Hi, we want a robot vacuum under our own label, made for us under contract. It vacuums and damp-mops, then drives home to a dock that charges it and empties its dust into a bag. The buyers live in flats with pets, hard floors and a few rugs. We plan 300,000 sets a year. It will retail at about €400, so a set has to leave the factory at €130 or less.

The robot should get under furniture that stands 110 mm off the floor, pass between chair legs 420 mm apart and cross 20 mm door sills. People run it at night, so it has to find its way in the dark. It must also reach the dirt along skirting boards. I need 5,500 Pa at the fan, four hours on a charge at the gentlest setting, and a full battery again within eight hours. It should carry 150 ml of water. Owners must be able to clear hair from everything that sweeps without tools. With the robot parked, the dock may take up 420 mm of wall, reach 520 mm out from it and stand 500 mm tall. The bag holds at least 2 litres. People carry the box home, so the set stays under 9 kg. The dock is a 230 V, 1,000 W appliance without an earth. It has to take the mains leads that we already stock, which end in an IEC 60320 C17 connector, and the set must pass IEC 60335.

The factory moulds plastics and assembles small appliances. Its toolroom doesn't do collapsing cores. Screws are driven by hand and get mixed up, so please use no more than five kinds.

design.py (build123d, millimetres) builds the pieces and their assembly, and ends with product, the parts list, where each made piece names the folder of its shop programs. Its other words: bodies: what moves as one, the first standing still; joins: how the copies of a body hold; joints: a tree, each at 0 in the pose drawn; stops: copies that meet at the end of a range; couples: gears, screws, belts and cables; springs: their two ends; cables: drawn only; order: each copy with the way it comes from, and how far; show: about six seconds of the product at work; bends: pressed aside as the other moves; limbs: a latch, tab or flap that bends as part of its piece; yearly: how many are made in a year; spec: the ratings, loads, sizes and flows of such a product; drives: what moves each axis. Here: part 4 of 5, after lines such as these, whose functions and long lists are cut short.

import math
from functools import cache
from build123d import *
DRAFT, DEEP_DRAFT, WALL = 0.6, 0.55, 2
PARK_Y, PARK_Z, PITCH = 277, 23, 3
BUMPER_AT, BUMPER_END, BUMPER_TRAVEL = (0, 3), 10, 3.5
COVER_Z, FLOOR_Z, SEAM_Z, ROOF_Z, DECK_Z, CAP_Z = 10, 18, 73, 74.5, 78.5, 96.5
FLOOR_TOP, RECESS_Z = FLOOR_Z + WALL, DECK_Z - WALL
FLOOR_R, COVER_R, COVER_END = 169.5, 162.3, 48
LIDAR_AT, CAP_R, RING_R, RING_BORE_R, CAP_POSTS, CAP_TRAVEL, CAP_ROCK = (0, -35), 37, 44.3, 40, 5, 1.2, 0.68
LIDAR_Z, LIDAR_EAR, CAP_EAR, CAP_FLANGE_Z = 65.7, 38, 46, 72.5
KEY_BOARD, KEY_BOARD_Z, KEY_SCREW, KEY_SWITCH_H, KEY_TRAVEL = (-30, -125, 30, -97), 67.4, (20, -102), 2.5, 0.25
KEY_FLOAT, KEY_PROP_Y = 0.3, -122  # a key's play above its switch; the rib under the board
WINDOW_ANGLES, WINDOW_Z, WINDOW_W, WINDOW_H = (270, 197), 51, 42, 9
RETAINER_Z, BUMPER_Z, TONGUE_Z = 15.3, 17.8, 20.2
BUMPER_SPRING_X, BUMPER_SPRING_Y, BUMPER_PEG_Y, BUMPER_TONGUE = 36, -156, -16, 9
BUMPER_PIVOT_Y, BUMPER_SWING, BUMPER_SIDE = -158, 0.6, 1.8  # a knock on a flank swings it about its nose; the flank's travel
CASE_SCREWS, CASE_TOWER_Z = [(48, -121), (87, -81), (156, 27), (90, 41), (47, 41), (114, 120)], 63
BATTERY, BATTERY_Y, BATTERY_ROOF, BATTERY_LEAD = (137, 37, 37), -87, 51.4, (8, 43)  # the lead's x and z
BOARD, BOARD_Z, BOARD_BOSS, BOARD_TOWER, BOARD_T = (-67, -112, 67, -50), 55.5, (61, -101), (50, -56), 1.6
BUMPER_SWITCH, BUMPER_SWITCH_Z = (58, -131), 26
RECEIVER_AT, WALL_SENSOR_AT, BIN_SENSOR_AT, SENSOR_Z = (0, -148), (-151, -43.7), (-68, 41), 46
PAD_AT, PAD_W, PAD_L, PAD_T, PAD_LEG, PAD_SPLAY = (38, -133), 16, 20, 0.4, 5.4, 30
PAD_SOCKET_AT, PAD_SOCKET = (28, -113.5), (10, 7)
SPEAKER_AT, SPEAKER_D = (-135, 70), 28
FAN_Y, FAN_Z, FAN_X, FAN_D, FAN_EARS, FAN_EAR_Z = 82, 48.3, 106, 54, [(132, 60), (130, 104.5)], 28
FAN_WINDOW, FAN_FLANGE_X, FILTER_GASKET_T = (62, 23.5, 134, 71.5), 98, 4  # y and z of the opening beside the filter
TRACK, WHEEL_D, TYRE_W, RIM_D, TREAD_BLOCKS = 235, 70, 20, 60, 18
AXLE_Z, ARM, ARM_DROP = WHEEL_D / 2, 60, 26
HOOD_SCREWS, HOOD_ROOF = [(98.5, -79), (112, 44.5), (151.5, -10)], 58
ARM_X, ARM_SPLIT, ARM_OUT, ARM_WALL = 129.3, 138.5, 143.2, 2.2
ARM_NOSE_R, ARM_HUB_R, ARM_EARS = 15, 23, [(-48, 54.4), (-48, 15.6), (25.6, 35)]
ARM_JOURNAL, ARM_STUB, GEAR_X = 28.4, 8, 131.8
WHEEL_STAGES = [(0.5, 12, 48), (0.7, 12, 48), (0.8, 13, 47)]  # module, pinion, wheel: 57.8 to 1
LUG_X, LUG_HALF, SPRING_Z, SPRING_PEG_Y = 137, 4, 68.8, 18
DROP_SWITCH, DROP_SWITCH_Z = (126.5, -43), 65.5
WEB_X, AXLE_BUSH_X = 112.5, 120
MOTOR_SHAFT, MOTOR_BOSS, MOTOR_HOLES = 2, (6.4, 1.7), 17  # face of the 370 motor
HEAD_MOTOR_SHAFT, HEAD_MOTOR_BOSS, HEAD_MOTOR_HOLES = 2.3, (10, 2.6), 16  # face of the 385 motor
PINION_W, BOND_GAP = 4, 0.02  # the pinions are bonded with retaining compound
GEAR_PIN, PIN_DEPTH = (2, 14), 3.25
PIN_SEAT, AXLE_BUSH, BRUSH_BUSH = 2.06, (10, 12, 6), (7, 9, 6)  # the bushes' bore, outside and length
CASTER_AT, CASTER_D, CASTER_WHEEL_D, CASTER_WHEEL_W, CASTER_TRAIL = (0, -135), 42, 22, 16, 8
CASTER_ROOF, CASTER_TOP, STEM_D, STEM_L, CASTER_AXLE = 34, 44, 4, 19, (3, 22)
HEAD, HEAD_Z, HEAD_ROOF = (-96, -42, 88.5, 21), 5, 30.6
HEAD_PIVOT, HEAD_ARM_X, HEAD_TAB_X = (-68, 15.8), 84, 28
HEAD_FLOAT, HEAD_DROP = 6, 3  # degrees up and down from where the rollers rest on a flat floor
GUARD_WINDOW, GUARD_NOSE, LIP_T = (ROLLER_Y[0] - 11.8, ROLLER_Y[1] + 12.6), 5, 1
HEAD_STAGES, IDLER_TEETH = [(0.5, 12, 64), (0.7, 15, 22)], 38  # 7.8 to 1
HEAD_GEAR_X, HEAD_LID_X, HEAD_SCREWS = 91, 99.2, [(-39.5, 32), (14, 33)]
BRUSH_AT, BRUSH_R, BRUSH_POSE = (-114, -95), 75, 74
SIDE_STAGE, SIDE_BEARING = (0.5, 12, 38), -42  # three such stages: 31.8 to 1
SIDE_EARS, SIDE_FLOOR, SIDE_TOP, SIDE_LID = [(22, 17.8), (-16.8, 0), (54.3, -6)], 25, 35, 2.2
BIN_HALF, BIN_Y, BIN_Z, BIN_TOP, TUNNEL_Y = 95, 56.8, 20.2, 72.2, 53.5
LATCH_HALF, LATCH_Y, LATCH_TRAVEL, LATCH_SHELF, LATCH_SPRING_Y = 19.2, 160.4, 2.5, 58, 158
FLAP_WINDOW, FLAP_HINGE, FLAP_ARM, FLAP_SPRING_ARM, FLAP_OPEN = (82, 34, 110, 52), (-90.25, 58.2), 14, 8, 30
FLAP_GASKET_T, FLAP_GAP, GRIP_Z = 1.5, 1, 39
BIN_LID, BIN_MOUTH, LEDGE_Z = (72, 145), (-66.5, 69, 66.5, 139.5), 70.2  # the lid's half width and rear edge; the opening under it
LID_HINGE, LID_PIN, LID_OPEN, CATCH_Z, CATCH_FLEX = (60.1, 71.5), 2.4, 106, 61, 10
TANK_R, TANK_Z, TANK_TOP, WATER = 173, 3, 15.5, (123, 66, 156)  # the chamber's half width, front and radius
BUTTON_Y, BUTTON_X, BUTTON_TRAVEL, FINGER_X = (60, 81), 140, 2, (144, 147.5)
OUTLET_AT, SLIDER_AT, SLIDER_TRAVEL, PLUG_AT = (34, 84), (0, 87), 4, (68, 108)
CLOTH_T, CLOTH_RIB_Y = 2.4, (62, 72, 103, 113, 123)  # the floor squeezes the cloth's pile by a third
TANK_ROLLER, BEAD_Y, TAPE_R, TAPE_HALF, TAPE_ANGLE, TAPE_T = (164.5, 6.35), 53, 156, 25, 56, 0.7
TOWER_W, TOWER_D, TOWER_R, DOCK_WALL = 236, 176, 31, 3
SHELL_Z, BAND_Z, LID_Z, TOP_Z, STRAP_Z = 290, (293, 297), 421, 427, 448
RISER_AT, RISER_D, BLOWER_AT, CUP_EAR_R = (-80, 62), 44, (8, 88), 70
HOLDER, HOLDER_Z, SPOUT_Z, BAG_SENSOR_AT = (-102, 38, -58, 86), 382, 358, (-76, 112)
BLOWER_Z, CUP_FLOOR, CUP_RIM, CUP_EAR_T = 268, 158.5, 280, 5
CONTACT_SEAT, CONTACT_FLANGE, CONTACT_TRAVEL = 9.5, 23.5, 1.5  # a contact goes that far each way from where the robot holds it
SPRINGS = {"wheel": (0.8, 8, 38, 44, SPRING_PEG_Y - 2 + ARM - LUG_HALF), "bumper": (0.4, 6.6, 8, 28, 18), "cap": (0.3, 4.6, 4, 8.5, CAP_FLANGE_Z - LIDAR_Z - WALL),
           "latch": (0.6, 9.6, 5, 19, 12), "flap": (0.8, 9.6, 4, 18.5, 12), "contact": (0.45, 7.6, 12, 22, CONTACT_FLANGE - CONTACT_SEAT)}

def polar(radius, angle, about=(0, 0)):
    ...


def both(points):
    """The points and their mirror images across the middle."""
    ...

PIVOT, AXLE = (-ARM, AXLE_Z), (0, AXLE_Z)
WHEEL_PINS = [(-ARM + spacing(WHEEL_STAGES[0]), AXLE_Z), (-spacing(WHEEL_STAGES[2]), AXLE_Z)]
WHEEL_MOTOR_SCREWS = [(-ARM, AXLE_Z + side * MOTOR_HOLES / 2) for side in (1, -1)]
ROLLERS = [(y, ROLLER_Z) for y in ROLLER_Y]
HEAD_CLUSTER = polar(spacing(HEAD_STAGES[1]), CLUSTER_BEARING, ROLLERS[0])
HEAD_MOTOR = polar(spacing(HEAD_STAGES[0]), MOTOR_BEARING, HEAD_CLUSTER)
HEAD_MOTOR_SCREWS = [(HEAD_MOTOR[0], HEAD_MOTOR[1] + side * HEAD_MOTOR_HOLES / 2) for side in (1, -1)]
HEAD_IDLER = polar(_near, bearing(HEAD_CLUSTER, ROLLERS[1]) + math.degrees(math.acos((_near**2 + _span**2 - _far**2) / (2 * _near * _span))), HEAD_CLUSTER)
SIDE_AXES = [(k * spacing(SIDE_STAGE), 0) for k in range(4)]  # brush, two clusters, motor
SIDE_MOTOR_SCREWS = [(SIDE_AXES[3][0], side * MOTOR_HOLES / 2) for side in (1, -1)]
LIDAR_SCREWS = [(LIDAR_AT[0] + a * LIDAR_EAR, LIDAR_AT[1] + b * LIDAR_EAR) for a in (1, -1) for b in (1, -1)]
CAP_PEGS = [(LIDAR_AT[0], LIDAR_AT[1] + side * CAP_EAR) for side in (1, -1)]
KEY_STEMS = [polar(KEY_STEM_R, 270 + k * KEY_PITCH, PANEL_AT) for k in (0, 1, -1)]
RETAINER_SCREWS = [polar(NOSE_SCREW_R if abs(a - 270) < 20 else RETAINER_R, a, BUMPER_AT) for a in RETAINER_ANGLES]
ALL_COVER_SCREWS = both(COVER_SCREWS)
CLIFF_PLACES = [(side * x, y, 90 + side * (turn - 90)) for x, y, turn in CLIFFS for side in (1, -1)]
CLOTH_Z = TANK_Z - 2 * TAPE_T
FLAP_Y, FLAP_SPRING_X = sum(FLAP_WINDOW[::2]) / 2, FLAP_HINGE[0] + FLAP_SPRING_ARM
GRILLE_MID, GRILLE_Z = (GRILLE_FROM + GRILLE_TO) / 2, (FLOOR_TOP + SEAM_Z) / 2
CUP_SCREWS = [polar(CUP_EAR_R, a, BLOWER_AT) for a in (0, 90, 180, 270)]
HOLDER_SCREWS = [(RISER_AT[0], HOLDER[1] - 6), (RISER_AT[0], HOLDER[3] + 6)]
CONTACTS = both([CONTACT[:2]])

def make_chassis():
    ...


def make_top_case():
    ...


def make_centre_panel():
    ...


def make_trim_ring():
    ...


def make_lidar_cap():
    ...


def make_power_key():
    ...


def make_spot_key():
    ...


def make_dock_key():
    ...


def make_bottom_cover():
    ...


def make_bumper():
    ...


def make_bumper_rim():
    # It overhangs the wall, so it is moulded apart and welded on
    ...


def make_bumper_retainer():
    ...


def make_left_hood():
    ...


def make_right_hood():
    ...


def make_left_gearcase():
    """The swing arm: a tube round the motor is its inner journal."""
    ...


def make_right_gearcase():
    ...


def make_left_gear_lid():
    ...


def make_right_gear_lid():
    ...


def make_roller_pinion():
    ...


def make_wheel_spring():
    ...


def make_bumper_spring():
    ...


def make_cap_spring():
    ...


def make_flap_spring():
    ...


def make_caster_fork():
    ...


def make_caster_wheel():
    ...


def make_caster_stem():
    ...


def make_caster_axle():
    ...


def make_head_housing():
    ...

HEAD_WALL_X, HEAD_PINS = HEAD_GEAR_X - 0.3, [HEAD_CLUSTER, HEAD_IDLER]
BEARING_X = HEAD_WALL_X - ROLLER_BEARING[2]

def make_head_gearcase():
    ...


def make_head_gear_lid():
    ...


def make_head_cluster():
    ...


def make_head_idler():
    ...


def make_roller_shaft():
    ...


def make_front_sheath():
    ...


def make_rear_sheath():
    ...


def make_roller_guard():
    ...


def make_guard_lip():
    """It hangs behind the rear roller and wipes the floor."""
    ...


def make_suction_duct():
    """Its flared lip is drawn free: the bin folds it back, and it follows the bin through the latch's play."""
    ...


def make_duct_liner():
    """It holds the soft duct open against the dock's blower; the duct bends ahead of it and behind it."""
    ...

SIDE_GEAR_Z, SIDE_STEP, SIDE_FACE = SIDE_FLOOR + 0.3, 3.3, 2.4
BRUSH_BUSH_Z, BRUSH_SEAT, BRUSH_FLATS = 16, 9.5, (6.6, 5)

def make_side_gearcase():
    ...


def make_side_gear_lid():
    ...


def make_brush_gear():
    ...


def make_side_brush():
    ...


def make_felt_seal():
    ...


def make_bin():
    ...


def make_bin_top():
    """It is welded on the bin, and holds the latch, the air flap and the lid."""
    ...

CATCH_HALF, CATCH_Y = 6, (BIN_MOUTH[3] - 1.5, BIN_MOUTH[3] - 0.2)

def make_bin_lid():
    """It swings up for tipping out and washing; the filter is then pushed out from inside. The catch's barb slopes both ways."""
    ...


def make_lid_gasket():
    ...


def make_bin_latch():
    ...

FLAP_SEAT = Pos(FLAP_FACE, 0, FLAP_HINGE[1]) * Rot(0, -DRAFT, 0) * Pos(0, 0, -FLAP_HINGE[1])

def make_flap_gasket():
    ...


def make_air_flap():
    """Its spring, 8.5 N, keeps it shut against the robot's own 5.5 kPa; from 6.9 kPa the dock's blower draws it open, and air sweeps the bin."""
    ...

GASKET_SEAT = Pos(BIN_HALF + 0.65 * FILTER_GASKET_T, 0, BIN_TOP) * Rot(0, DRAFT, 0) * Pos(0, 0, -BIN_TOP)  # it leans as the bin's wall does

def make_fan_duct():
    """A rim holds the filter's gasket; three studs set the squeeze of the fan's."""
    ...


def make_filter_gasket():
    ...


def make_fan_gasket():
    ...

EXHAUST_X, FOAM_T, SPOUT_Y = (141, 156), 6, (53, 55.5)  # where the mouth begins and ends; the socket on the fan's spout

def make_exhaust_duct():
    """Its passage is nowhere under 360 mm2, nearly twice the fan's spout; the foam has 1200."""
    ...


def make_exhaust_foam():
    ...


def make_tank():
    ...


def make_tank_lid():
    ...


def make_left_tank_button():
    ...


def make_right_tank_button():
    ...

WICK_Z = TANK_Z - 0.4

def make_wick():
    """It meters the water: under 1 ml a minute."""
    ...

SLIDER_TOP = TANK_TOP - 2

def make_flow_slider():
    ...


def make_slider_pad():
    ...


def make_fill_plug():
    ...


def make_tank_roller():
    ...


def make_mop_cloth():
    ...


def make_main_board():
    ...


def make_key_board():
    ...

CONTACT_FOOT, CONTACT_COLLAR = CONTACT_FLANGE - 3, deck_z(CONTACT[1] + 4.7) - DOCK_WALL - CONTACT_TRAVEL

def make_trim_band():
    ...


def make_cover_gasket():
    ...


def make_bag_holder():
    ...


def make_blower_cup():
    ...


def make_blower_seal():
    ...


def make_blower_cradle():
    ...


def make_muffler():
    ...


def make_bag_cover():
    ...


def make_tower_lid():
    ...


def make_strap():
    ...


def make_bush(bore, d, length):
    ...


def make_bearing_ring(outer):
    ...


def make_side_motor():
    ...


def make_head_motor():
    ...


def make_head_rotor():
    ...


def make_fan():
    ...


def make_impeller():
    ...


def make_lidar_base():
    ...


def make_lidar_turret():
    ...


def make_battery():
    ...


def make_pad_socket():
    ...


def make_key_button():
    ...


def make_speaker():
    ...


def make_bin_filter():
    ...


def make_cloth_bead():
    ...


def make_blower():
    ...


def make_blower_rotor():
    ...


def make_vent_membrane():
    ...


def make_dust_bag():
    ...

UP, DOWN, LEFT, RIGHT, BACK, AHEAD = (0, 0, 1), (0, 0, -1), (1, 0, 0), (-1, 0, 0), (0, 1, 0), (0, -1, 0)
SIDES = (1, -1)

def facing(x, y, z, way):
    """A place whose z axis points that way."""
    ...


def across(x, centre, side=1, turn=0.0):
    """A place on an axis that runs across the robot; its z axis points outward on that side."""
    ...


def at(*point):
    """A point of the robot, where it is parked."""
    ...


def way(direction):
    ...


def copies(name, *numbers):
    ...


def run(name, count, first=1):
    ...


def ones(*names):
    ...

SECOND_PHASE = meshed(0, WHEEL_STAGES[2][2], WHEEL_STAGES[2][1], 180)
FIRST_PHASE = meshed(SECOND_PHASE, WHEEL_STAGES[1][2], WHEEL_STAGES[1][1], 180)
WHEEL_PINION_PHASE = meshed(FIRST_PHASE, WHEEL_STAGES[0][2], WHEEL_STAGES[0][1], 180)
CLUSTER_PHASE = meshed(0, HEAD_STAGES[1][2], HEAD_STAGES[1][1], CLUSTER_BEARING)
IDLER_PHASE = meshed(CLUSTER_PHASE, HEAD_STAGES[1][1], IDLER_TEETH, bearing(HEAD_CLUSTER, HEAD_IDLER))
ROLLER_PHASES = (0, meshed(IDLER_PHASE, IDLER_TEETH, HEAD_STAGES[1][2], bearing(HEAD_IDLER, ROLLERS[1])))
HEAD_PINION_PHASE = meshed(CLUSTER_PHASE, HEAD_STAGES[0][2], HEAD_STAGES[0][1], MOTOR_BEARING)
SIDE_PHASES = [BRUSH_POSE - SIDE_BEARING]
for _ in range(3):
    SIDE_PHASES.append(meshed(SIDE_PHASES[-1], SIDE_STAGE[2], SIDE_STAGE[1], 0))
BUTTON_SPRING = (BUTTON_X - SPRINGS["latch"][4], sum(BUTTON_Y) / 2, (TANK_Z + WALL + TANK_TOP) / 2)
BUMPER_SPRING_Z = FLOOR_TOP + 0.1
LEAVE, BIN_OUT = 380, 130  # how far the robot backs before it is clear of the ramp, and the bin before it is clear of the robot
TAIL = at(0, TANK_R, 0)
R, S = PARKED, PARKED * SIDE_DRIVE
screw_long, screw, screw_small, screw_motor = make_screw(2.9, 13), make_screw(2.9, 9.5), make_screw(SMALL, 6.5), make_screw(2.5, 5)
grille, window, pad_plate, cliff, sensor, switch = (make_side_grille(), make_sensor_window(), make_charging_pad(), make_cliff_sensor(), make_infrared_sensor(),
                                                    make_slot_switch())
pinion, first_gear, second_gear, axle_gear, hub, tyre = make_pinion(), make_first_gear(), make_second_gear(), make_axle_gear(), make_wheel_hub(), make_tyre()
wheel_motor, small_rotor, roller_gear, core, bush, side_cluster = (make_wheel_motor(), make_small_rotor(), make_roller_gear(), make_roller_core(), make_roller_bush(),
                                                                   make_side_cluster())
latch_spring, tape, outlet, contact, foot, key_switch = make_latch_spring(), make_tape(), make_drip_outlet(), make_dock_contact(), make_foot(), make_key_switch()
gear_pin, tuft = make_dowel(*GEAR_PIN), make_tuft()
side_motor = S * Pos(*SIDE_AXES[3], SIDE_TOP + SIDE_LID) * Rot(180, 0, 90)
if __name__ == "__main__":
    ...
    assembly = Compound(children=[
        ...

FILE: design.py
        Pos(*BLOWER_AT) * make_blower_seal(),  # Blower seal-1
        Pos(*BLOWER_AT) * make_blower(),  # Blower motor-1
        Pos(*BLOWER_AT) * make_blower_rotor(),  # Blower rotor-1
        Pos(*BLOWER_AT) * make_blower_cradle(),  # Blower cradle-1
        Pos(*BLOWER_AT, CUP_FLOOR) * make_muffler(),  # Muffler-1
        Pos(*BLOWER_AT) * make_blower_cup(),  # Blower cup-1
        *[facing(x, y, CUP_RIM - CUP_EAR_T, DOWN) * screw_long for x, y in CUP_SCREWS],  # Cup screw
        make_bag_holder(),  # Bag holder-1
        *[Pos(*c, BAND_Z[0] + WALL) * screw for c in HOLDER_SCREWS],  # Holder screw
        make_dust_bag(),  # Dust bag-1
        make_trim_band(),  # Trim band-1
        Pos(0, 0, BAND_Z[1]) * make_cover_gasket(),  # Cover gasket-1
        make_bag_cover(),  # Bag cover-1
        make_tower_lid(),  # Tower lid-1
        make_strap(),  # Strap-1
        # robot: body
        R * make_chassis(),  # Chassis-1
        R * make_top_case(),  # Top case-1
        *[R * facing(x, y, CASE_TOWER_Z - WALL, DOWN) * screw_long for x, y in both(CASE_SCREWS)],  # Case screw
        R * make_centre_panel(),  # Centre panel-1
        R * make_trim_ring(),  # Trim ring-1
        R * Rot(0, 0, GRILLE_MID) * Pos(0, 0, GRILLE_Z) * grille,  # Side grille-1
        R * Rot(0, 0, 180 - GRILLE_MID) * Pos(0, 0, GRILLE_Z) * Rot(180, 0, 0) * grille,  # Side grille-2
        R * make_bottom_cover(),  # Bottom cover-1
        *[R * facing(x, y, FLOOR_Z - WALL, DOWN) * screw_long for x, y in ALL_COVER_SCREWS],  # Cover screw
        *[R * Pos(*c, COVER_Z - PAD_T) * pad_plate for c in both([PAD_AT])],  # Charging pad
        R * Pos(*PAD_SOCKET_AT) * make_pad_socket(),  # Pad socket-1
        R * make_bumper(),  # Bumper-1
        R * make_bumper_rim(),  # Bumper rim-1
        R * make_bumper_retainer(),  # Bumper retainer-1
        *[R * facing(x, y, RETAINER_Z + 1, DOWN) * screw_small for x, y in RETAINER_SCREWS],  # Retainer screw
        *[R * Pos(*BUMPER_AT) * Rot(0, 0, a - WINDOW_ANGLES[0]) * Pos(0, -BUMPER_AT[1]) * window for a in WINDOW_ANGLES],  # Sensor window
        *[R * facing(s * BUMPER_SPRING_X, BUMPER_SPRING_Y, BUMPER_SPRING_Z, BACK) * make_bumper_spring() for s in SIDES],  # Bumper spring
        # lidar and keys
        R * make_lidar_base(),  # Lidar base-1
        R * Pos(*LIDAR_AT) * make_lidar_turret(),  # Lidar turret-1
        *[R * facing(x, y, LIDAR_Z, DOWN) * screw for x, y in LIDAR_SCREWS],  # Lidar screw
        R * make_lidar_cap(),  # Lidar cap-1
        *[R * Pos(*c, LIDAR_Z + WALL) * make_cap_spring() for c in CAP_PEGS],  # Cap spring
        R * make_power_key(),  # Power key-1
        R * make_spot_key(),  # Spot key-1
        R * make_dock_key(),  # Dock key-1

        R * Pos(0, 0, KEY_BOARD_Z) * make_key_board(),  # Key board-1
        *[R * Pos(*c, KEY_BOARD_Z + BOARD_T) * key_switch for c in KEY_STEMS],  # Key switch
        *[R * Pos(*c, KEY_BOARD_Z + BOARD_T) * make_key_button() for c in KEY_STEMS],  # Key button
        *[R * facing(x, y, KEY_BOARD_Z, DOWN) * screw_small for x, y in both([KEY_SCREW])],  # Key board screw
        # electrics
        R * Pos(0, 0, BOARD_Z) * make_main_board(),  # Main board-1
        *[R * Pos(*c, BOARD_Z + BOARD_T) * screw_small for c in both([BOARD_BOSS, BOARD_TOWER])],  # Main board screw
        R * Pos(0, BATTERY_Y, COVER_Z + WALL) * make_battery(),  # Battery-1
        R * Pos(*SPEAKER_AT, FLOOR_TOP) * make_speaker(),  # Speaker-1
        *[R * Pos(x, y) * Rot(0, 0, turn) * cliff for x, y, turn in CLIFF_PLACES],  # Cliff sensor
        R * Pos(*RECEIVER_AT, SENSOR_Z) * sensor,  # Infrared sensor-1
        R * Pos(*WALL_SENSOR_AT, SENSOR_Z) * Rot(0, 0, WINDOW_ANGLES[1] - WINDOW_ANGLES[0]) * sensor,  # Infrared sensor-2
        R * Pos(*BIN_SENSOR_AT, SENSOR_Z) * Rot(0, 0, 180) * sensor,  # Infrared sensor-3
        Pos(*BAG_SENSOR_AT, BAND_Z[0] + 8) * Rot(0, 0, 90) * sensor,  # Infrared sensor-4
        *[R * Pos(*c, SENSOR_Z + 1.5) * screw_small for c in (RECEIVER_AT, WALL_SENSOR_AT, BIN_SENSOR_AT)],  # Sensor screw
        Pos(*BAG_SENSOR_AT, BAND_Z[0] + 9.5) * screw_small,  # Sensor screw-4
        *[R * Pos(*c, BUMPER_SWITCH_Z) * switch for c in both([BUMPER_SWITCH])],  # Slot switch
        *[R * Pos(*c, DROP_SWITCH_Z) * switch for c in both([DROP_SWITCH])],  # Slot switch
        *[R * Pos(x, y, z + 1.5) * screw_small for x, y, z in both([(*BUMPER_SWITCH, BUMPER_SWITCH_Z), (*DROP_SWITCH, DROP_SWITCH_Z)])],  # Switch screw
        # drive wheels
        R * make_left_hood(),  # Left hood-1
        R * make_right_hood(),  # Right hood-1
        *[R * Pos(s * x, y, AXLE_Z + WALL) * screw for s in SIDES for x, y in HOOD_SCREWS],  # Hood screw
        R * make_left_gearcase(),  # Left gearcase-1
        R * make_right_gearcase(),  # Right gearcase-1
        R * make_left_gear_lid(),  # Left gear lid-1
        R * make_right_gear_lid(),  # Right gear lid-1
        *[R * across(ARM_SPLIT + 1.8, ear, s) * screw_small for s in SIDES for ear in ARM_EARS],  # Gearcase screw
        *[R * across(ARM_X, PIVOT, s, 90) * wheel_motor for s in SIDES],  # Wheel motor
        *[R * across(ARM_X, PIVOT, s) * small_rotor for s in SIDES],  # Wheel rotor
        *[R * across(ARM_X + ARM_WALL, c, s) * screw_motor for s in SIDES for c in WHEEL_MOTOR_SCREWS],  # Motor screw, thread lock
        *[R * across(GEAR_X, PIVOT, s, WHEEL_PINION_PHASE) * pinion for s in SIDES],  # Pinion
        *[R * across(ARM_X + ARM_WALL - PIN_DEPTH, c, s) * gear_pin for s in SIDES for c in WHEEL_PINS],  # Gear pin
        *[R * across(GEAR_X, WHEEL_PINS[0], s, FIRST_PHASE) * first_gear for s in SIDES],  # First gear
        *[R * across(GEAR_X, WHEEL_PINS[1], s, SECOND_PHASE) * second_gear for s in SIDES],  # Second gear
        *[R * across(AXLE_BUSH_X, AXLE, s) * make_bush(*AXLE_BUSH) for s in SIDES],  # Axle bush
        *[R * across(GEAR_X, AXLE, s) * axle_gear for s in SIDES],  # Axle gear
        *[R * across(TRACK / 2, AXLE, s) * hub for s in SIDES],  # Wheel hub
        *[R * across(TRACK / 2, AXLE, s) * tyre for s in SIDES],  # Tyre
        *[R * facing(s * WEB_X, *AXLE, (-s, 0, 0)) * screw for s in SIDES],  # Wheel screw
        *[R * facing(s * LUG_X, LUG_HALF - ARM, SPRING_Z, BACK) * make_wheel_spring() for s in SIDES],  # Wheel spring
        R * Pos(*CASTER_AT) * make_caster_fork(),  # Caster fork-1
        R * Pos(*CASTER_AT, CASTER_TOP + 0.2) * make_caster_stem(),  # Caster stem-1
        R * across(0, (CASTER_AT[1] + CASTER_TRAIL, CASTER_WHEEL_D / 2)) * make_caster_wheel(),  # Caster wheel-1
        R * across(0, (CASTER_AT[1] + CASTER_TRAIL, CASTER_WHEEL_D / 2)) * make_caster_axle(),  # Caster axle-1
        # cleaning head
        R * make_head_housing(),  # Head housing-1
        R * make_head_gearcase(),  # Head gearcase-1
        R * make_head_gear_lid(),  # Head gear lid-1
        *[R * facing(HEAD[2] - WALL - 0.05, *c, RIGHT) * screw_small for c in HEAD_SCREWS],  # Head screw
        *[R * across(HEAD_LID_X + 1.6, c) * screw_small for c in HEAD_SCREWS],  # Head screw
        R * across(HEAD[2], HEAD_MOTOR, 1, 90) * make_head_motor(),  # Roller motor-1
        R * across(HEAD[2], HEAD_MOTOR) * make_head_rotor(),  # Roller rotor-1
        *[R * across(HEAD_WALL_X, c) * screw_motor for c in HEAD_MOTOR_SCREWS],  # Motor screw, thread lock
        R * across(HEAD_LID_X - 0.3 - PINION_W, HEAD_MOTOR, 1, HEAD_PINION_PHASE) * make_roller_pinion(),  # Roller pinion-1
        *[R * across(HEAD_WALL_X - PIN_DEPTH, c) * gear_pin for c in HEAD_PINS],  # Gear pin
        *[R * across(BEARING_X, c) * make_bearing_ring(True) for c in ROLLERS],  # Bearing outer ring
        *[R * across(BEARING_X, c) * make_bearing_ring(False) for c in ROLLERS],  # Bearing inner ring
        R * across(HEAD_GEAR_X, HEAD_CLUSTER, 1, CLUSTER_PHASE) * make_head_cluster(),  # Head cluster-1
        R * across(HEAD_GEAR_X, HEAD_IDLER, 1, IDLER_PHASE) * make_head_idler(),  # Head idler-1
        *[R * across(HEAD_GEAR_X, c, 1, phase) * roller_gear for c, phase in zip(ROLLERS, ROLLER_PHASES)],  # Roller gear
        *[R * across(0, c) * make_roller_shaft() for c in ROLLERS],  # Roller shaft
        *[R * across(0, c, 1, phase) * core for c, phase in zip(ROLLERS, ROLLER_PHASES)],  # Roller core
        R * across(0, ROLLERS[0]) * make_front_sheath(),  # Front roller sheath-1
        R * across(0, ROLLERS[1]) * make_rear_sheath(),  # Rear roller sheath-1
        *[R * across(0, c) * bush for c in ROLLERS],  # Roller bush
        R * make_roller_guard(),  # Roller guard-1
        R * Pos(0, GUARD_WINDOW[1]) * Rot(90, 0, 0) * make_guard_lip(),  # Guard lip-1
        R * make_suction_duct(),  # Suction duct-1
        R * make_duct_liner(),  # Duct liner-1
        # side brush
        S * make_side_gearcase(),  # Side gearcase-1
        S * make_side_gear_lid(),  # Side gear lid-1
        *[S * Pos(*c, SIDE_TOP + SIDE_LID) * screw_long for c in SIDE_EARS],  # Side drive screw
        side_motor * make_side_motor(),  # Side motor-1
        side_motor * small_rotor,  # Side rotor-1
        *[S * facing(u, v, SIDE_TOP, DOWN) * screw_motor for u, v in SIDE_MOTOR_SCREWS],  # Motor screw, thread lock
        S * Pos(*SIDE_AXES[3], SIDE_TOP - 0.2 - PINION_W) * Rot(0, 0, SIDE_PHASES[3]) * pinion,  # Pinion-3
        *[S * Pos(*c, SIDE_FLOOR - 2.8) * gear_pin for c in SIDE_AXES[1:3]],  # Side gear pin
        *[S * Pos(*SIDE_AXES[k], SIDE_GEAR_Z + (k - 1) * SIDE_STEP) * Rot(0, 0, SIDE_PHASES[k]) * side_cluster for k in (1, 2)],  # Side cluster
        S * Rot(0, 0, SIDE_PHASES[0]) * make_brush_gear(),  # Brush gear-1
        S * Pos(0, 0, BRUSH_BUSH_Z) * make_bush(*BRUSH_BUSH),  # Brush bush-1
        S * Pos(0, 0, BRUSH_BUSH_Z - 2) * make_felt_seal(),  # Felt seal-1
        S * Rot(0, 0, SIDE_PHASES[0]) * make_side_brush(),  # Side brush-1
        *[S * Rot(0, 0, SIDE_PHASES[0] + a) * tuft for a in (0, 180)],  # Bristle tuft
        # bin and fan
        R * make_bin(),  # Bin-1
        R * make_bin_top(),  # Bin top-1
        R * make_bin_lid(),  # Bin lid-1
        R * Pos(0, 0, LEDGE_Z) * make_lid_gasket(),  # Lid gasket-1
        R * make_bin_latch(),  # Bin latch-1
        R * Pos(0, LATCH_SPRING_Y, LATCH_SHELF) * latch_spring,  # Latch spring-1
        R * make_bin_filter(),  # Bin filter-1
        R * make_air_flap(),  # Air flap-1
        R * FLAP_SEAT * across(-FLAP_GASKET_T, (0, 0)) * make_flap_gasket(),  # Flap gasket-1
        R * Pos(FLAP_SPRING_X, FLAP_Y, FLAP_HINGE[1] + WALL) * make_flap_spring(),  # Flap spring-1
        R * make_fan_duct(),  # Fan duct-1
        R * GASKET_SEAT * across(-FILTER_GASKET_T, (0, 0)) * make_filter_gasket(),  # Filter gasket-1
        R * across(FAN_X - 2, (FAN_Y, FAN_Z)) * make_fan_gasket(),  # Fan gasket-1
        R * make_fan(),  # Suction fan motor-1
        R * across(FAN_X, (FAN_Y, FAN_Z)) * make_impeller(),  # Suction fan rotor-1
        *[R * Pos(*c, FAN_EAR_Z + WALL) * screw for c in FAN_EARS],  # Fan screw
        R * make_exhaust_duct(),  # Exhaust duct-1
        R * across(EXHAUST_X[1] - FOAM_T, (0, 0)) * make_exhaust_foam(),  # Exhaust foam-1
        # mop
        R * make_tank(),  # Tank-1
        R * make_tank_lid(),  # Tank lid-1
        R * make_left_tank_button(),  # Left tank button-1
        R * make_right_tank_button(),  # Right tank button-1
        *[R * across(BUTTON_SPRING[0], BUTTON_SPRING[1:], s) * latch_spring for s in SIDES],  # Latch spring
        *[R * Pos(*c) * outlet for c in both([OUTLET_AT])],  # Drip outlet
        *[R * Pos(*c, WICK_Z) * make_wick() for c in both([OUTLET_AT])],  # Wick
        R * Pos(0, 0, TANK_TOP + WALL) * make_vent_membrane(),  # Vent membrane-1
        R * Pos(SLIDER_AT[0], SLIDER_AT[1] - SLIDER_TRAVEL / 2) * make_flow_slider(),  # Flow slider-1
        R * Pos(SLIDER_AT[0], SLIDER_AT[1] - SLIDER_TRAVEL / 2, SLIDER_TOP) * make_slider_pad(),  # Slider pad-1
        R * Pos(*PLUG_AT, TANK_TOP + WALL) * make_fill_plug(),  # Fill plug-1
        R * across(0, TANK_ROLLER) * make_tank_roller(),  # Tank roller-1
        *[R * Rot(0, 0, s * (90 - TAPE_ANGLE)) * Pos(0, 0, TANK_Z - TAPE_T) * tape for s in SIDES],  # Hook tape
        *[R * Rot(0, 0, s * (90 - TAPE_ANGLE)) * Pos(0, 0, CLOTH_Z) * tape for s in SIDES],  # Loop tape
        R * Pos(0, 0, CLOTH_Z - CLOTH_T) * make_mop_cloth(),  # Mop cloth-1
        R * make_cloth_bead(),  # Cloth bead-1
    ])

# ---------------------------------------------------------------- product
BLACK, GREY, GOLD, SMOKED, WHITE = "#2e2e30 plastic", "#414143 plastic", "#d8c8a8 paint", "#38383c plastic", "white plastic"
POM, MAINS_ABS, LOCKED_SCREW = "acetal (POM)", "ABS V0", "Motor screw, thread lock"
MADE = {
    ("ABS", BLACK): ["Chassis", "Top case", "Centre panel", "Side grille", "Bottom cover", "Bumper", "Bumper rim", "Bumper retainer", "Left hood", "Right hood",
                     "Head housing", "Roller guard", "Fan duct", "Duct liner", "Wheel hub", "Air flap"],
    ("ABS", GREY): ["Ramp", "Tower lid", "Cord plate", "Bag holder"],
    ("PA6-GF30", GREY): ["Left gearcase", "Right gearcase", "Left gear lid", "Right gear lid"],
    ("PA6-GF30", BLACK): ["Head gearcase", "Head gear lid", "Side gearcase", "Side gear lid"],
    (MAINS_ABS, GREY): ["Tower shell", "Inlet bay", "Rear panel", "Bag floor"],
    ("ABS", GOLD): ["Trim ring", "Trim band"],
    ("ABS", "#d9d8e2 plastic"): ["Tank", "Tank lid"],
    ("PC-ABS", BLACK): ["Lidar cap"],
    ("PC", "#7f8487 plastic"): ["Power key", "Spot key", "Dock key"],
    ("PC", "#101012 plastic"): ["Sensor window", "Beacon window"],
    ("PC", SMOKED): ["Bin", "Bin top", "Bin lid", "Bag cover"],
    ("PC", "clear"): ["Duct cover"],
    (POM, WHITE): ["First gear", "Axle gear", "Head cluster", "Roller gear", "Side cluster", "Brush gear", "Tank roller"],
    (POM, BLACK): ["Caster wheel", "Roller bush", "Bin latch"],
    (POM, "light grey plastic"): ["Left tank button", "Right tank button"],
    ("TPE", "grey rubber"): ["Drip outlet"],
    ("ABS", "light grey plastic"): ["Flow slider"],
    ("PA6", WHITE): ["Second gear", "Head idler"],
    ("PA6", GREY): ["Caster fork"],
    ("PP", BLACK): ["Roller core", "Riser"],
    ("PP V0", BLACK): ["Blower cup"],
    ("TPE", "black rubber"): ["Tyre", "Suction duct", "Exhaust duct", "Port seal"],
    ("TPE", "#c8242b plastic"): ["Front roller sheath"],
    ("TPE", "#404144 plastic"): ["Rear roller sheath"],
    ("TPU", "#262628 plastic"): ["Side brush", "Strap"],
    ("silicone", "grey rubber"): ["Fill plug"],
    ("rubber EPDM", "black rubber"): ["Blower seal", "Blower cradle", "Guard lip"],
    ("foam", "black foam"): ["Filter gasket", "Fan gasket", "Lid gasket", "Flap gasket", "Duct gasket", "Riser gasket", "Cover gasket", "Slider pad", "Exhaust foam", "Muffler"],
    ("felt", "grey felt"): ["Felt seal", "Wick"],
    ("fabric", "light grey fabric"): ["Mop cloth"],
    ("brass C360", "brass"): ["Pinion", "Roller pinion"],
    ("brass C260", "nickel"): ["Charging pad", "Dock contact"],
    ("cold-heading steel C10C", "zinc steel"): ["Caster stem", "Caster axle"],
    ("stainless steel 304", "stainless steel"): ["Roller shaft"],
    ("spring steel", "steel"): ["Wheel spring", "Bumper spring", "Cap spring", "Contact spring"],
    ("stainless steel 304", "steel"): ["Latch spring", "Flap spring"],
    ("FR4", "green"): ["Main board", "Key board", "Power board", "Beacon board"],
}
STANDARD = {
    "TAPPING 2.9x13": ["Case screw", "Cover screw", "Side drive screw", "Tower screw", "Cup screw"],
    "TAPPING 2.9x9.5": ["Hood screw", "Wheel screw", "Lidar screw", "Fan screw", "Supply screw", "Leg screw", "Holder screw", "Bay screw", "Panel screw"],
    "TAPPING 2.2x6.5": ["Retainer screw", "Key board screw", "Main board screw", "Sensor screw", "Switch screw", "Gearcase screw", "Head screw", "Duct screw",
                        "Cord plate screw", "Beacon screw", "Power board screw"],
    "ISO7045 M2.5x5": [LOCKED_SCREW], "ISO2338 2x14": ["Gear pin", "Side gear pin"], "FOOT 10x3": ["Foot"],
}


def unit(name, grams, finish, material, holes_at=None):
    threads = [{"male": False, "d": 2.5, "pitch": 0.45, "from": [s * holes_at / 2, 0, 0], "to": [s * holes_at / 2, 0, -4]} for s in SIDES] if holes_at else []
    return {"bought": name, "grams": grams, "finish": finish, "material": material, **({"threads": threads} if threads else {})}


WHEEL_MOTOR = "brushed DC motor 370, 14.4 V 6 W, with Hall encoder and suppression capacitors"
SIDE_MOTOR = "brushed DC motor 370, 14.4 V 2 W, with suppression capacitors"
ROLLER_MOTOR = "brushed DC motor 385, 14.4 V 14 W, with suppression capacitors"
FAN = "brushless centrifugal fan motor 14.4 V 42 W, 5500 Pa, with driver and Hall encoder"
LIDAR = "lidar unit 5 V 2 W with belt motor, encoder, ball bearing and cap switches"
BLOWER = "vacuum blower motor 230 V 1000 W, double insulated, with thermostat and thermal fuse"
BALL_BEARING = "ball bearing 6700-2RS, 10 x 15 x 4, sealed"
KEY_SWITCH = "tactile switch 5.2 x 5.2 x 2.5 with return spring"
UNITS = {
    "Wheel motor": unit(WHEEL_MOTOR, 42, "steel", "steel", MOTOR_HOLES), "Wheel rotor": unit(WHEEL_MOTOR, 18, "steel", "steel"),
    "Side motor": unit(SIDE_MOTOR, 34, "steel", "steel", MOTOR_HOLES), "Side rotor": unit(SIDE_MOTOR, 18, "steel", "steel"),
    "Roller motor": unit(ROLLER_MOTOR, 58, "steel", "steel", HEAD_MOTOR_HOLES), "Roller rotor": unit(ROLLER_MOTOR, 30, "steel", "steel"),
    "Suction fan motor": unit(FAN, 115, "light grey plastic", "PBT-GF30"), "Suction fan rotor": unit(FAN, 30, WHITE, "PBT-GF30"),
    "Lidar base": unit(LIDAR, 115, BLACK, "ABS"), "Lidar turret": unit(LIDAR, 55, "#101012 plastic", "ABS"),
    "Blower motor": unit(BLOWER, 850, "zinc steel", "steel"), "Blower rotor": unit(BLOWER, 380, "aluminium", "steel"),
    "Battery": unit("lithium-ion battery pack 14.4 V 5.2 Ah, 4S2P 18650, with protection board 15 A, thermistor and five-pole socket", 400, "blue plastic", "PVC"),
    "Axle bush": unit("sintered bronze bush 10 x 12 x 6", 1.4, "bronze", "bronze"), "Brush bush": unit("sintered bronze bush 7 x 9 x 6", 1, "bronze", "bronze"),
    "Bearing outer ring": unit(BALL_BEARING, 1.1, "steel", "steel"), "Bearing inner ring": unit(BALL_BEARING, 0.8, "steel", "steel"),
    "Bristle tuft": unit("tuft of nylon bristles 0.2 x 44", 0.2, "#262628 plastic", "PA6") | {"flexible": True},
    "Pad socket": unit("two-pole socket, 2 mm pitch, 2 A, with leads", 0.6, WHITE, "PA6"),
    "Speaker": unit("speaker 28 mm 8 ohm 1 W", 8, BLACK, "ABS"),
    "Cliff sensor": unit("infrared cliff sensor 3.3 V with three-pole socket", 2, "#101012 plastic", "PC"),
    "Infrared sensor": unit("infrared sensor module 3.3 V", 3, "#101012 plastic", "PC"),
    "Slot switch": unit("optical slot switch 3.3 V", 1, BLACK, "PC"),
    "Key switch": unit(KEY_SWITCH, 0.08, "steel", "PA6"), "Key button": unit(KEY_SWITCH, 0.02, BLACK, "PA6"),
    "Bin filter": unit("washable pleated filter E11, 60 x 37 x 15, with foam seal", 14, WHITE, "foam"),
    "Dock filter": unit("pleated filter E12, 96 x 12, with foam seal", 35, WHITE, "foam"),
    "Grommet": unit("rubber grommet for a 5 mm hole", 0.2, "black rubber", "rubber EPDM"),
    "Vent membrane": unit("self-adhesive polyester vent membrane 8 x 18", 0.05, WHITE, "PET"),
    "Dust bag": unit("nonwoven dust bag 2.5 l with card collar", 32, "white fabric", "fabric"),
    "Mains inlet": unit("mains inlet IEC 60320 C18, snap-in, 250 V 10 A", 12, BLACK, "PA6-GF30 V0"),
    "Power supply": unit("encapsulated power supply 230 V to 20 V 1.2 A 24 W, class II", 110, BLACK, "PC V0"),
    "Hook tape": unit("hook-and-loop tape 16 mm", 1, "white fabric", "fabric"), "Loop tape": unit("hook-and-loop tape 16 mm", 1, "white fabric", "fabric"),
    "Cloth bead": unit("edge cord 3 mm", 3, "grey fabric", "fabric"),
}
PIECES = {name: {"folder": name.lower().replace(" ", "_"), "material": material, "finish": finish} for (material, finish), names in MADE.items() for name in names}
PIECES |= {name: {"bought": size} for size, names in STANDARD.items() for name in names} | UNITS
PIECES["Charging pad"]["set"] = True

BODIES = {"dock": ones("Ramp")}
JOINTS, COUPLES, STOPS, COILS, DRIVES, JOINS = [], [], [], [], [], []


def joint(name, kind, on, parts, point, axis, docked=False, **more):
    """A body and the joint that it moves on; its point and axis are the robot's unless it belongs to the dock."""
    BODIES[name] = parts
    JOINTS.append({"name": name, "type": kind, "on": on, "moves": name, "at": list(point) if docked else at(*point), "axis": list(axis) if docked else way(axis), **more})


def geared(follows, drive, driven_teeth, own_teeth, between):
    COUPLES.append({"follows": follows, "drive": drive, "ratio": -driven_teeth / own_teeth, "between": between})


def stop(name, value, *between):
    STOPS.append({"joint": name, "at": value, "between": list(between)})


def join(kind, base, *others):
    JOINS.extend([other, base, kind] for other in others)


OFF_DOCK = {"robot.slide": LEAVE}
ROBOT = (ones("Chassis", "Top case", "Centre panel", "Trim ring", "Bottom cover", "Lidar base", "Key board", "Main board", "Battery",
              "Speaker", "Left hood", "Right hood", "Suction duct", "Duct liner", "Pad socket", "Side gearcase", "Side gear lid", "Side motor", "Brush bush", "Felt seal", "Fan duct", "Filter gasket",
              "Fan gasket", "Suction fan motor", "Exhaust duct", "Exhaust foam")
         + run("Case screw", 12) + run("Side grille", 2) + run("Cover screw", 8) + run("Charging pad", 2) + run("Bumper spring", 2) + run("Lidar screw", 4)
         + run("Cap spring", 2) + run("Key switch", 3) + run("Key board screw", 2) + run("Main board screw", 4) + run("Cliff sensor", 4) + run("Infrared sensor", 3)
         + run("Sensor screw", 3) + run("Slot switch", 4) + run("Switch screw", 4) + run("Hood screw", 6) + run("Wheel spring", 2) + run("Side drive screw", 3)
         + run(LOCKED_SCREW, 2, 7) + run("Side gear pin", 2) + run("Fan screw", 2))
LEAVE_WAY = [0, LEAVE / math.hypot(LEAVE, TAIL[2]), -TAIL[2] / math.hypot(LEAVE, TAIL[2])]
# The robot only rests on the ramp: it backs off it, and its nose comes down to the floor.
# Its two wheels drive and steer it freely
joint("robot", "turn-slide", "dock", ROBOT, TAIL, LEAVE_WAY, True, about=LEFT, range={"slide": [0, LEAVE], "turn": [0, PITCH]}, lifts_off=True, comes_out=True, after=OFF_DOCK)

for n, (side, s) in enumerate(zip(("Left", "Right"), SIDES), 1):
    arm, wheel, second, first, rotor = (f"{side.lower()} {name}" for name in ("arm", "wheel", "second gear", "first gear", "wheel rotor"))
    case, hood = ones(f"{side} gearcase", f"{side} hood")
    joint(arm, "hinge", "robot", [case, f"{side} gear lid-1", f"Wheel motor-{n}", f"Axle bush-{n}", *run("Gearcase screw", 3, 3 * n - 2), *run(LOCKED_SCREW, 2, 2 * n - 1), *run("Gear pin", 2, 2 * n - 1)],
          (s * ARM_X, *PIVOT), RIGHT, range=[0, ARM_DROP], after=OFF_DOCK, lifted=True)
    joint(wheel, "hinge", arm, [f"{name}-{n}" for name in ("Axle gear", "Wheel hub", "Tyre", "Wheel screw")], (s * ARM_X, *AXLE), LEFT)
    joint(second, "hinge", arm, copies("Second gear", n), (s * GEAR_X, *WHEEL_PINS[1]), LEFT)
    joint(first, "hinge", arm, copies("First gear", n), (s * GEAR_X, *WHEEL_PINS[0]), LEFT)
    joint(rotor, "hinge", arm, [f"Wheel rotor-{n}", f"Pinion-{n}"], (s * ARM_X, *PIVOT), LEFT)
    for (_, own, driven), follows, drive, a, b in zip(WHEEL_STAGES, (rotor, first, second), (first, second, wheel), ("Pinion", "First gear", "Second gear"), ("First gear", "Second gear", "Axle gear")):
        geared(follows, drive, driven, own, [f"{a}-{n}", f"{b}-{n}"])
    DRIVES.append({"joint": wheel, "by": [f"Wheel motor-{n}", f"Wheel rotor-{n}"], "rated": 0.2, "peak": 0.7, "speed": 490})
    stop(arm, 0, case, hood)
    stop(arm, ARM_DROP, case, hood)
    COILS.append({"copy": f"Wheel spring-{n}", "from": [arm, at(s * LUG_X, LUG_HALF - ARM, SPRING_Z)], "to": ["robot", at(s * LUG_X, SPRING_PEG_Y - 2, SPRING_Z)]})
    join("press", case, f"Axle bush-{n}")
    join("glue", f"Wheel rotor-{n}", f"Pinion-{n}")
    join("overmould", f"Wheel hub-{n}", f"Tyre-{n}")

joint("caster", "hinge", "robot", ones("Caster fork", "Caster stem", "Caster axle"), (*CASTER_AT, CASTER_ROOF + 5), UP)
joint("caster wheel", "hinge", "caster", ones("Caster wheel"), (0, CASTER_AT[1] + CASTER_TRAIL, CASTER_WHEEL_D / 2), LEFT)
join("press", "Caster fork-1", "Caster stem-1")  # the stem is knurled
join("snap", "Caster fork-1", "Caster axle-1")

# The head lies on the floor by its own weight, and floats up and down from there.
joint("head", "hinge", "robot", ones("Head housing", "Head gearcase", "Head gear lid", "Roller motor", "Roller guard", "Guard lip") + run("Head screw", 4) + run(LOCKED_SCREW, 2, 5)
      + run("Gear pin", 2, 5) + run("Bearing outer ring", 2) + run("Roller bush", 2), (0, *HEAD_PIVOT), LEFT, range=[-HEAD_DROP, HEAD_FLOAT], after=OFF_DOCK, lifted=True)
for n, (name, centre) in enumerate(zip(("Front", "Rear"), ROLLERS), 1):
    joint(f"{name.lower()} roller", "hinge", "head", [f"Roller gear-{n}", f"Bearing inner ring-{n}", f"Roller shaft-{n}", f"Roller core-{n}", f"{name} roller sheath-1"], (0, *centre), LEFT)
    join("press", "Head gearcase-1", f"Bearing outer ring-{n}")
    join("press", f"Bearing inner ring-{n}", f"Roller gear-{n}")
    join("overmould", f"Roller shaft-{n}", f"Roller core-{n}")
    join("press", f"Roller core-{n}", f"{name} roller sheath-1")
joint("head cluster", "hinge", "head", ones("Head cluster"), (HEAD_GEAR_X, *HEAD_CLUSTER), LEFT)
joint("head idler", "hinge", "head", ones("Head idler"), (HEAD_GEAR_X, *HEAD_IDLER), LEFT)
joint("roller rotor", "hinge", "head", ["Roller rotor-1", "Roller pinion-1"], (HEAD[2], *HEAD_MOTOR), LEFT)
geared("head cluster", "front roller", HEAD_STAGES[1][2], HEAD_STAGES[1][1], ["Head cluster-1", "Roller gear-1"])
geared("head idler", "head cluster", HEAD_STAGES[1][1], IDLER_TEETH, ["Head idler-1", "Head cluster-1"])
geared("rear roller", "head idler", IDLER_TEETH, HEAD_STAGES[1][2], ["Roller gear-2", "Head idler-1"])
geared("roller rotor", "head cluster", HEAD_STAGES[0][2], HEAD_STAGES[0][1], ["Roller pinion-1", "Head cluster-1"])
DRIVES.append({"joint": "front roller", "by": ones("Roller motor", "Roller rotor"), "rated": 0.07, "peak": 0.25, "speed": 7800})
stop("head", -HEAD_DROP, "Head housing-1", "Bottom cover-1")
stop("head", HEAD_FLOAT, "Head housing-1", "Chassis-1")
join("glue", "Roller rotor-1", "Roller pinion-1")
join("snap", "Head housing-1", "Roller guard-1")
join("glue", "Roller guard-1", "Guard lip-1")

join("press", "Suction duct-1", "Duct liner-1")

SIDE_TRAIN = {"side brush": ones("Brush gear", "Side brush") + run("Bristle tuft", 2), "side second gear": copies("Side cluster", 1), "side first gear": copies("Side cluster", 2),
              "side rotor": ["Pinion-3", "Side rotor-1"]}
for k, (name, parts) in enumerate(SIDE_TRAIN.items()):
    joint(name, "hinge", "robot", parts, (*polar(SIDE_AXES[k][0], SIDE_BEARING, BRUSH_AT), SIDE_FLOOR), UP)
    if k:
        geared(name, JOINTS[-2]["name"], SIDE_STAGE[2], SIDE_STAGE[1], [parts[0], BODIES[JOINTS[-2]["name"]][0]])
DRIVES.append({"joint": "side brush", "by": ones("Side motor", "Side rotor"), "rated": 0.04, "peak": 0.15, "speed": 1200})
join("press", "Side gearcase-1", "Brush bush-1")
join("glue", "Side rotor-1", "Pinion-3")
join("glue", "Side gearcase-1", "Felt seal-1")
join("glue", "Side brush-1", *run("Bristle tuft", 2))
join("snap", "Brush gear-1", "Side brush-1")

joint("lidar", "hinge", "robot", ones("Lidar turret"), (*LIDAR_AT, LIDAR_Z + 4), UP)
joint("fan", "hinge", "robot", ones("Suction fan rotor"), (FAN_X + 20, FAN_Y, FAN_Z), LEFT)
joint("blower", "hinge", "dock", ones("Blower rotor"), (*BLOWER_AT, BLOWER_Z - 36), UP, True)
DRIVES += [{"joint": "lidar", "by": ones("Lidar base", "Lidar turret"), "rated": 0.004, "peak": 0.015, "speed": 1800},
           {"joint": "fan", "by": ones("Suction fan motor", "Suction fan rotor"), "rated": 0.008, "peak": 0.015, "speed": 228000},
           {"joint": "blower", "by": ones("Blower motor", "Blower rotor"), "rated": 0.18, "peak": 0.5, "speed": 210000}]

# Pushed on a flank, the bumper swings about its nose and one flag breaks its beam. Pushed from the side, the cap rocks on to a switch.
joint("bumper", "turn-slide", "robot", ones("Bumper", "Bumper rim", "Bumper retainer") + run("Retainer screw", 8) + run("Sensor window", 2), (0, BUMPER_PIVOT_Y, FLOOR_TOP), BACK,
      about=way(UP), range={"slide": [0, BUMPER_TRAVEL], "turn": [-BUMPER_SWING, BUMPER_SWING]}, after={"bumper.slide": BUMPER_TRAVEL / 2})
joint("lidar cap", "turn-slide", "robot", ones("Lidar cap"), (*LIDAR_AT, ROOF_Z), DOWN, about=LEFT, range={"slide": [0, CAP_TRAVEL], "turn": [-CAP_ROCK, CAP_ROCK]},
      after={"lidar cap.slide": CAP_TRAVEL / 2})
joint("bin", "slide", "robot", ones("Bin", "Bin top", "Lid gasket", "Flap gasket", "Bin filter", "Latch spring", "Flap spring"), (0, 100, BIN_Z), BACK, range=[0, BIN_OUT], comes_out=True,
      after={"bin latch": LATCH_TRAVEL})
joint("bin lid", "hinge", "bin", ones("Bin lid"), (0, *LID_HINGE), LEFT, range=[0, LID_OPEN], after={"bin latch": LATCH_TRAVEL, "bin": BIN_OUT, "lid catch": CATCH_FLEX},
      holds_by=ones("Bin lid", "Bin top"))
LIMBS = [{"name": "lid catch", "of": "Bin lid-1", "box": [[-CATCH_HALF - 1, CATCH_Y[0] - 1, CATCH_Z - 4], [CATCH_HALF + 1, CATCH_Y[1] + 2, BIN_TOP - 0.5]],
          "at": at(0, sum(CATCH_Y) / 2, BIN_TOP - 0.5), "axis": RIGHT, "range": [0, CATCH_FLEX]}]
joint("bin latch", "slide", "bin", ones("Bin latch"), (0, LATCH_Y, BIN_TOP - 6), DOWN, range=[0, LATCH_TRAVEL])
joint("air flap", "hinge", "bin", ones("Air flap"), (FLAP_HINGE[0], FLAP_Y, FLAP_HINGE[1]), AHEAD, range=[0, FLAP_OPEN], holds_by="load")
joint("tank", "slide", "robot", ones("Tank", "Tank lid", "Fill plug", "Vent membrane", "Mop cloth", "Cloth bead") + run("Latch spring", 2, 2) + run("Drip outlet", 2) + run("Wick", 2)
      + run("Hook tape", 2) + run("Loop tape", 2), (0, COVER_END, TANK_TOP + 1), BACK, range=[0, 130], comes_out=True, after={"left button": BUTTON_TRAVEL, "right button": BUTTON_TRAVEL})
joint("flow slider", "slide", "tank", ones("Flow slider", "Slider pad"), (*SLIDER_AT, TANK_Z + 4), BACK, range=[0, SLIDER_TRAVEL], holds_by=ones("Slider pad", "Tank lid"))
joint("tank roller", "hinge", "tank", ones("Tank roller"), (0, *TANK_ROLLER), LEFT)
joint("bag cover", "slide", "dock", ones("Bag cover", "Tower lid", "Strap"), (0, TOWER_D / 2, BAND_Z[1]), UP, True, range=[0, 130], lifts_off=True, comes_out=True)
for n, (name, stem) in enumerate(zip(("Power key", "Spot key", "Dock key"), KEY_STEMS), 1):
    joint(name.lower(), "slide", "robot", [f"{name}-1", f"Key button-{n}"], (*stem, ROOF_Z), DOWN, range=[-KEY_FLOAT, KEY_TRAVEL], holds_by=[f"Key button-{n}", f"Key switch-{n}"])
    stop(name.lower(), -KEY_FLOAT, f"{name}-1", "Top case-1")
    stop(name.lower(), KEY_TRAVEL, f"Key button-{n}", f"Key switch-{n}")
    join("rests", f"Key button-{n}", f"{name}-1")
for value in (0, BUMPER_TRAVEL):
    stop("bumper.slide", value, "Bumper retainer-1", "Chassis-1")
for value in (0, SLIDER_TRAVEL):
    stop("flow slider", value, "Flow slider-1", "Tank-1")
stop("lidar cap.slide", 0, "Lidar cap-1", "Top case-1")
stop("lidar cap.slide", CAP_TRAVEL, "Lidar cap-1", "Lidar base-1")
stop("bin latch", 0, "Bin latch-1", "Bin top-1")
stop("bin latch", LATCH_TRAVEL, "Bin latch-1", "Bin-1")
stop("air flap", 0, "Air flap-1", "Flap gasket-1")
stop("air flap", FLAP_OPEN, "Air flap-1", "Bin top-1")
stop("bin lid", 0, "Bin lid-1", "Lid gasket-1")
stop("bin lid", LID_OPEN, "Bin lid-1", "Bin-1")
stop("bin", 0, "Bin-1", "Chassis-1")
stop("tank", 0, "Tank lid-1", "Bottom cover-1")
stop("bag cover", 0, "Bag cover-1", "Trim band-1")
COILS.append({"copy": "Latch spring-1", "from": ["bin", at(0, LATCH_SPRING_Y, LATCH_SHELF)], "to": ["bin latch", at(0, LATCH_SPRING_Y, LATCH_SHELF + SPRINGS["latch"][4])]})
COILS.append({"copy": "Flap spring-1", "from": ["air flap", at(FLAP_SPRING_X, FLAP_Y, FLAP_HINGE[1] + WALL)], "to": ["bin", at(FLAP_SPRING_X, FLAP_Y, BIN_TOP)]})
for n, (side, s) in enumerate(zip(("Left", "Right"), SIDES), 1):
    button, plunger = f"{side.lower()} button", f"{side.lower()} contact"
    joint(button, "slide", "tank", ones(f"{side} tank button"), (s * (BUTTON_X + 10), *BUTTON_SPRING[1:]), (-s, 0, 0), range=[0, BUTTON_TRAVEL])
    joint(plunger, "slide", "dock", copies("Dock contact", n), (*CONTACTS[n - 1], CONTACT_COLLAR), DOWN, True, range=[-CONTACT_TRAVEL, CONTACT_TRAVEL], after=OFF_DOCK)
    for value in (0, BUTTON_TRAVEL):
        stop(button, value, f"{side} tank button-1", "Tank-1")
    stop(plunger, -CONTACT_TRAVEL, f"Dock contact-{n}", "Ramp-1")
    stop(plunger, CONTACT_TRAVEL, f"Dock contact-{n}", "Duct cover-1")
    COILS += [{"copy": f"Latch spring-{n + 1}", "from": ["tank", at(s * BUTTON_SPRING[0], *BUTTON_SPRING[1:])], "to": [button, at(s * BUTTON_X, *BUTTON_SPRING[1:])]},
              {"copy": f"Contact spring-{n}", "from": ["dock", [*CONTACTS[n - 1], CONTACT_SEAT]], "to": [plunger, [*CONTACTS[n - 1], CONTACT_FLANGE]]},
              {"copy": f"Cap spring-{n}", "from": ["robot", at(*CAP_PEGS[n - 1], LIDAR_Z + WALL)], "to": ["lidar cap", at(*CAP_PEGS[n - 1], CAP_FLANGE_Z)]},
              {"copy": f"Bumper spring-{n}", "from": ["bumper", at(s * BUMPER_SPRING_X, BUMPER_SPRING_Y, BUMPER_SPRING_Z)],
               "to": ["robot", at(s * BUMPER_SPRING_X, BUMPER_SPRING_Y + SPRINGS["bumper"][4], BUMPER_SPRING_Z)]}]

join("weld", "Top case-1", "Centre panel-1")
join("glue", "Top case-1", "Trim ring-1")
join("stake", "Bottom cover-1", *run("Charging pad", 2))
join("solder", "Key board-1", *run("Key switch", 3))
join("glue", "Chassis-1", "Speaker-1")
join("weld", "Bumper-1", "Bumper rim-1", *run("Sensor window", 2))
join("glue", "Fan duct-1", "Filter gasket-1", "Fan gasket-1")
join("press", "Suction fan motor-1", "Exhaust duct-1")
join("press", "Exhaust duct-1", "Exhaust foam-1")
join("weld", "Bin-1", "Bin top-1")
join("glue", "Bin top-1", "Lid gasket-1")
join("glue", "Bin-1", "Flap gasket-1")
join("press", "Bin-1", "Bin filter-1")
join("weld", "Tank-1", "Tank lid-1")
join("press", "Tank-1", "Cloth bead-1")
join("snap", "Tank-1", *run("Drip outlet", 2))
for n in (1, 2):
    join("press", f"Drip outlet-{n}", f"Wick-{n}")
join("glue", "Tank lid-1", "Vent membrane-1")
join("snap", "Tank lid-1", "Fill plug-1")
join("glue", "Tank-1", *run("Hook tape", 2))
join("sew", "Mop cloth-1", "Cloth bead-1", *run("Loop tape", 2))
join("glue", "Flow slider-1", "Slider pad-1")
join("press", "Ramp-1", "Port seal-1")
join("press", "Blower cup-1", "Muffler-1")
join("glue", "Ramp-1", *run("Foot", 6))
join("glue", "Tower shell-1", "Beacon window-1")
join("snap", "Inlet bay-1", "Mains inlet-1")
join("glue", "Bag floor-1", "Trim band-1")
join("glue", "Trim band-1", "Cover gasket-1")
join("glue", "Bag floor-1", "Riser gasket-1")
join("glue", "Duct cover-1", "Duct gasket-1")
join("press", "Bag floor-1", "Dock filter-1")
join("snap", "Bag floor-1", "Grommet-1")
join("rests", "Bag floor-1", "Dust bag-1")
join("glue", "Bag cover-1", "Tower lid-1")
join("snap", "Tower lid-1", "Strap-1")


def put(parts, side=None, travel=40, docked=False):
    parts = [parts] if isinstance(parts, str) else parts
    return {"put": parts} if side is None else {"put": parts, "from": list(side) if docked else way(side), "travel": travel}


def fit(parts, side, travel=40):
    """A step on the dock."""
    return put(parts, side, travel, True)


def group(name, *steps):
    return {"group": name, "steps": list(steps)}


def wheel_steps(n, side, s):
    out, inward = (s, 0, 0), (-s, 0, 0)
    return [group(f"{side} wheel", put(f"Wheel hub-{n}"), put(f"Tyre-{n}", out)),
            group(f"{side} arm", put(f"{side} gearcase-1"), put(f"Axle bush-{n}", inward), put([f"Wheel motor-{n}", f"Wheel rotor-{n}"], inward, 50), put(run(LOCKED_SCREW, 2, 2 * n - 1), out),
                  put(f"Pinion-{n}", out), put(run("Gear pin", 2, 2 * n - 1), out), put(f"Axle gear-{n}", out), put(f"First gear-{n}", out), put(f"Second gear-{n}", out),
                  put(f"{side} gear lid-1", out), put(run("Gearcase screw", 3, 3 * n - 2), out), put(f"@{side} wheel", inward, 50), put(f"Wheel screw-{n}", inward))]


def roller_steps(n, name):
    return [group(f"{name} core", put(f"Roller shaft-{n}"), put(f"Roller core-{n}", LEFT, 200)),
            group(f"{name} roller", put(f"@{name} core"), put(f"{name} roller sheath-1", LEFT, 190), put(f"Roller bush-{n}", RIGHT))]


ROLLER_PATH = [way((-6, 0, 0)), way((0, 0, -50))]
ORDER = [
    *wheel_steps(1, "Left", 1), *wheel_steps(2, "Right", -1), *roller_steps(1, "Front"), *roller_steps(2, "Rear"),
    group("side lid", put("Side gear lid-1"), put(ones("Side motor", "Side rotor"), UP), put(run(LOCKED_SCREW, 2, 7), DOWN), put("Pinion-3", DOWN)),
    group("side drive", put("Side gearcase-1"), put("Brush bush-1", DOWN), put(run("Side gear pin", 2), UP), put("Brush gear-1", UP), put("Side cluster-1", UP), put("Side cluster-2", UP), put("@side lid", UP)),
    group("caster wheel", put("Caster wheel-1"), put("Caster axle-1", LEFT)),
    group("caster", put("Caster fork-1"), put("@caster wheel", DOWN)),
    group("brush", put("Side brush-1"), *[put(f"Bristle tuft-{n}", (*polar(1, BRUSH_POSE + 180 * (n - 1)), 0), 15) for n in (1, 2)]),
    group("duct", put("Suction duct-1"), put("Duct liner-1", BACK, 50)),
    group("head", put("Head gearcase-1"), put(ones("Roller motor", "Roller rotor"), RIGHT), put(run(LOCKED_SCREW, 2, 5), LEFT), put("Roller pinion-1", LEFT), put(run("Gear pin", 2, 5), LEFT),
          *[put([f"Bearing outer ring-{n}", f"Bearing inner ring-{n}"], LEFT) for n in (1, 2)],
          put(run("Roller gear", 2), LEFT), put("Head idler-1", LEFT), put("Head cluster-1", LEFT), put("Head gear lid-1", LEFT), put(run("Head screw", 2, 3), LEFT),
          put("Head housing-1", RIGHT, 60), put(run("Head screw", 2), RIGHT, 20)),
    group("guard", put("Roller guard-1"), put("Guard lip-1", DOWN)),
    group("fan", put(ones("Suction fan motor", "Suction fan rotor")), put("Exhaust duct-1", AHEAD), put("Exhaust foam-1", LEFT)),
    group("fan duct", put("Fan duct-1"), put("Filter gasket-1", RIGHT), put("Fan gasket-1", LEFT)),
    group("keys", put("Key board-1"), *[put([f"Key switch-{n}", f"Key button-{n}"], UP) for n in (1, 2, 3)]),
    group("top", put("Top case-1"), put("Centre panel-1", UP), put("Trim ring-1", UP), put("Lidar cap-1", DOWN), put(run("Cap spring", 2), DOWN),
          put(ones("Lidar base", "Lidar turret"), DOWN, 50), put(run("Lidar screw", 4), DOWN), put(ones("Spot key", "Dock key"), DOWN), put("Power key-1", DOWN), put("@keys", DOWN),
          put(run("Key board screw", 2), DOWN)),
    group("bumper", put("Bumper-1"), put(run("Sensor window", 2), UP), put("Bumper rim-1", UP)),
    group("cover", put("Bottom cover-1"), put(run("Charging pad", 2), DOWN), put([*run("Cliff sensor", 4), "Pad socket-1"], UP)),
    group("bin top", put("Bin top-1"), put("Lid gasket-1", UP), {"put": ["Bin lid-1"], "path": [way((0, -4.6, 0)), way((0, 0, 40))]}),
    group("bin", put("Bin-1"), put("Flap gasket-1", LEFT, 30), put("Air flap-1", UP, 50), put("Bin filter-1", LEFT), put(ones("Latch spring", "Flap spring"), UP), put("Bin latch-1", UP),
          put("@bin top", UP)),
    group("cloth", put("Mop cloth-1"), put(["Cloth bead-1", *run("Loop tape", 2)], UP)),
    group("tank", put("Tank-1"), put(run("Drip outlet", 2), DOWN), put(run("Wick", 2), UP), put(ones("Left tank button", "Right tank button", "Flow slider", "Tank roller"), UP), put("Slider pad-1", UP),
          put(run("Latch spring", 2, 2), UP), put("Tank lid-1", UP), put(ones("Fill plug", "Vent membrane"), UP), put(run("Hook tape", 2), DOWN), put("@cloth", DOWN)),
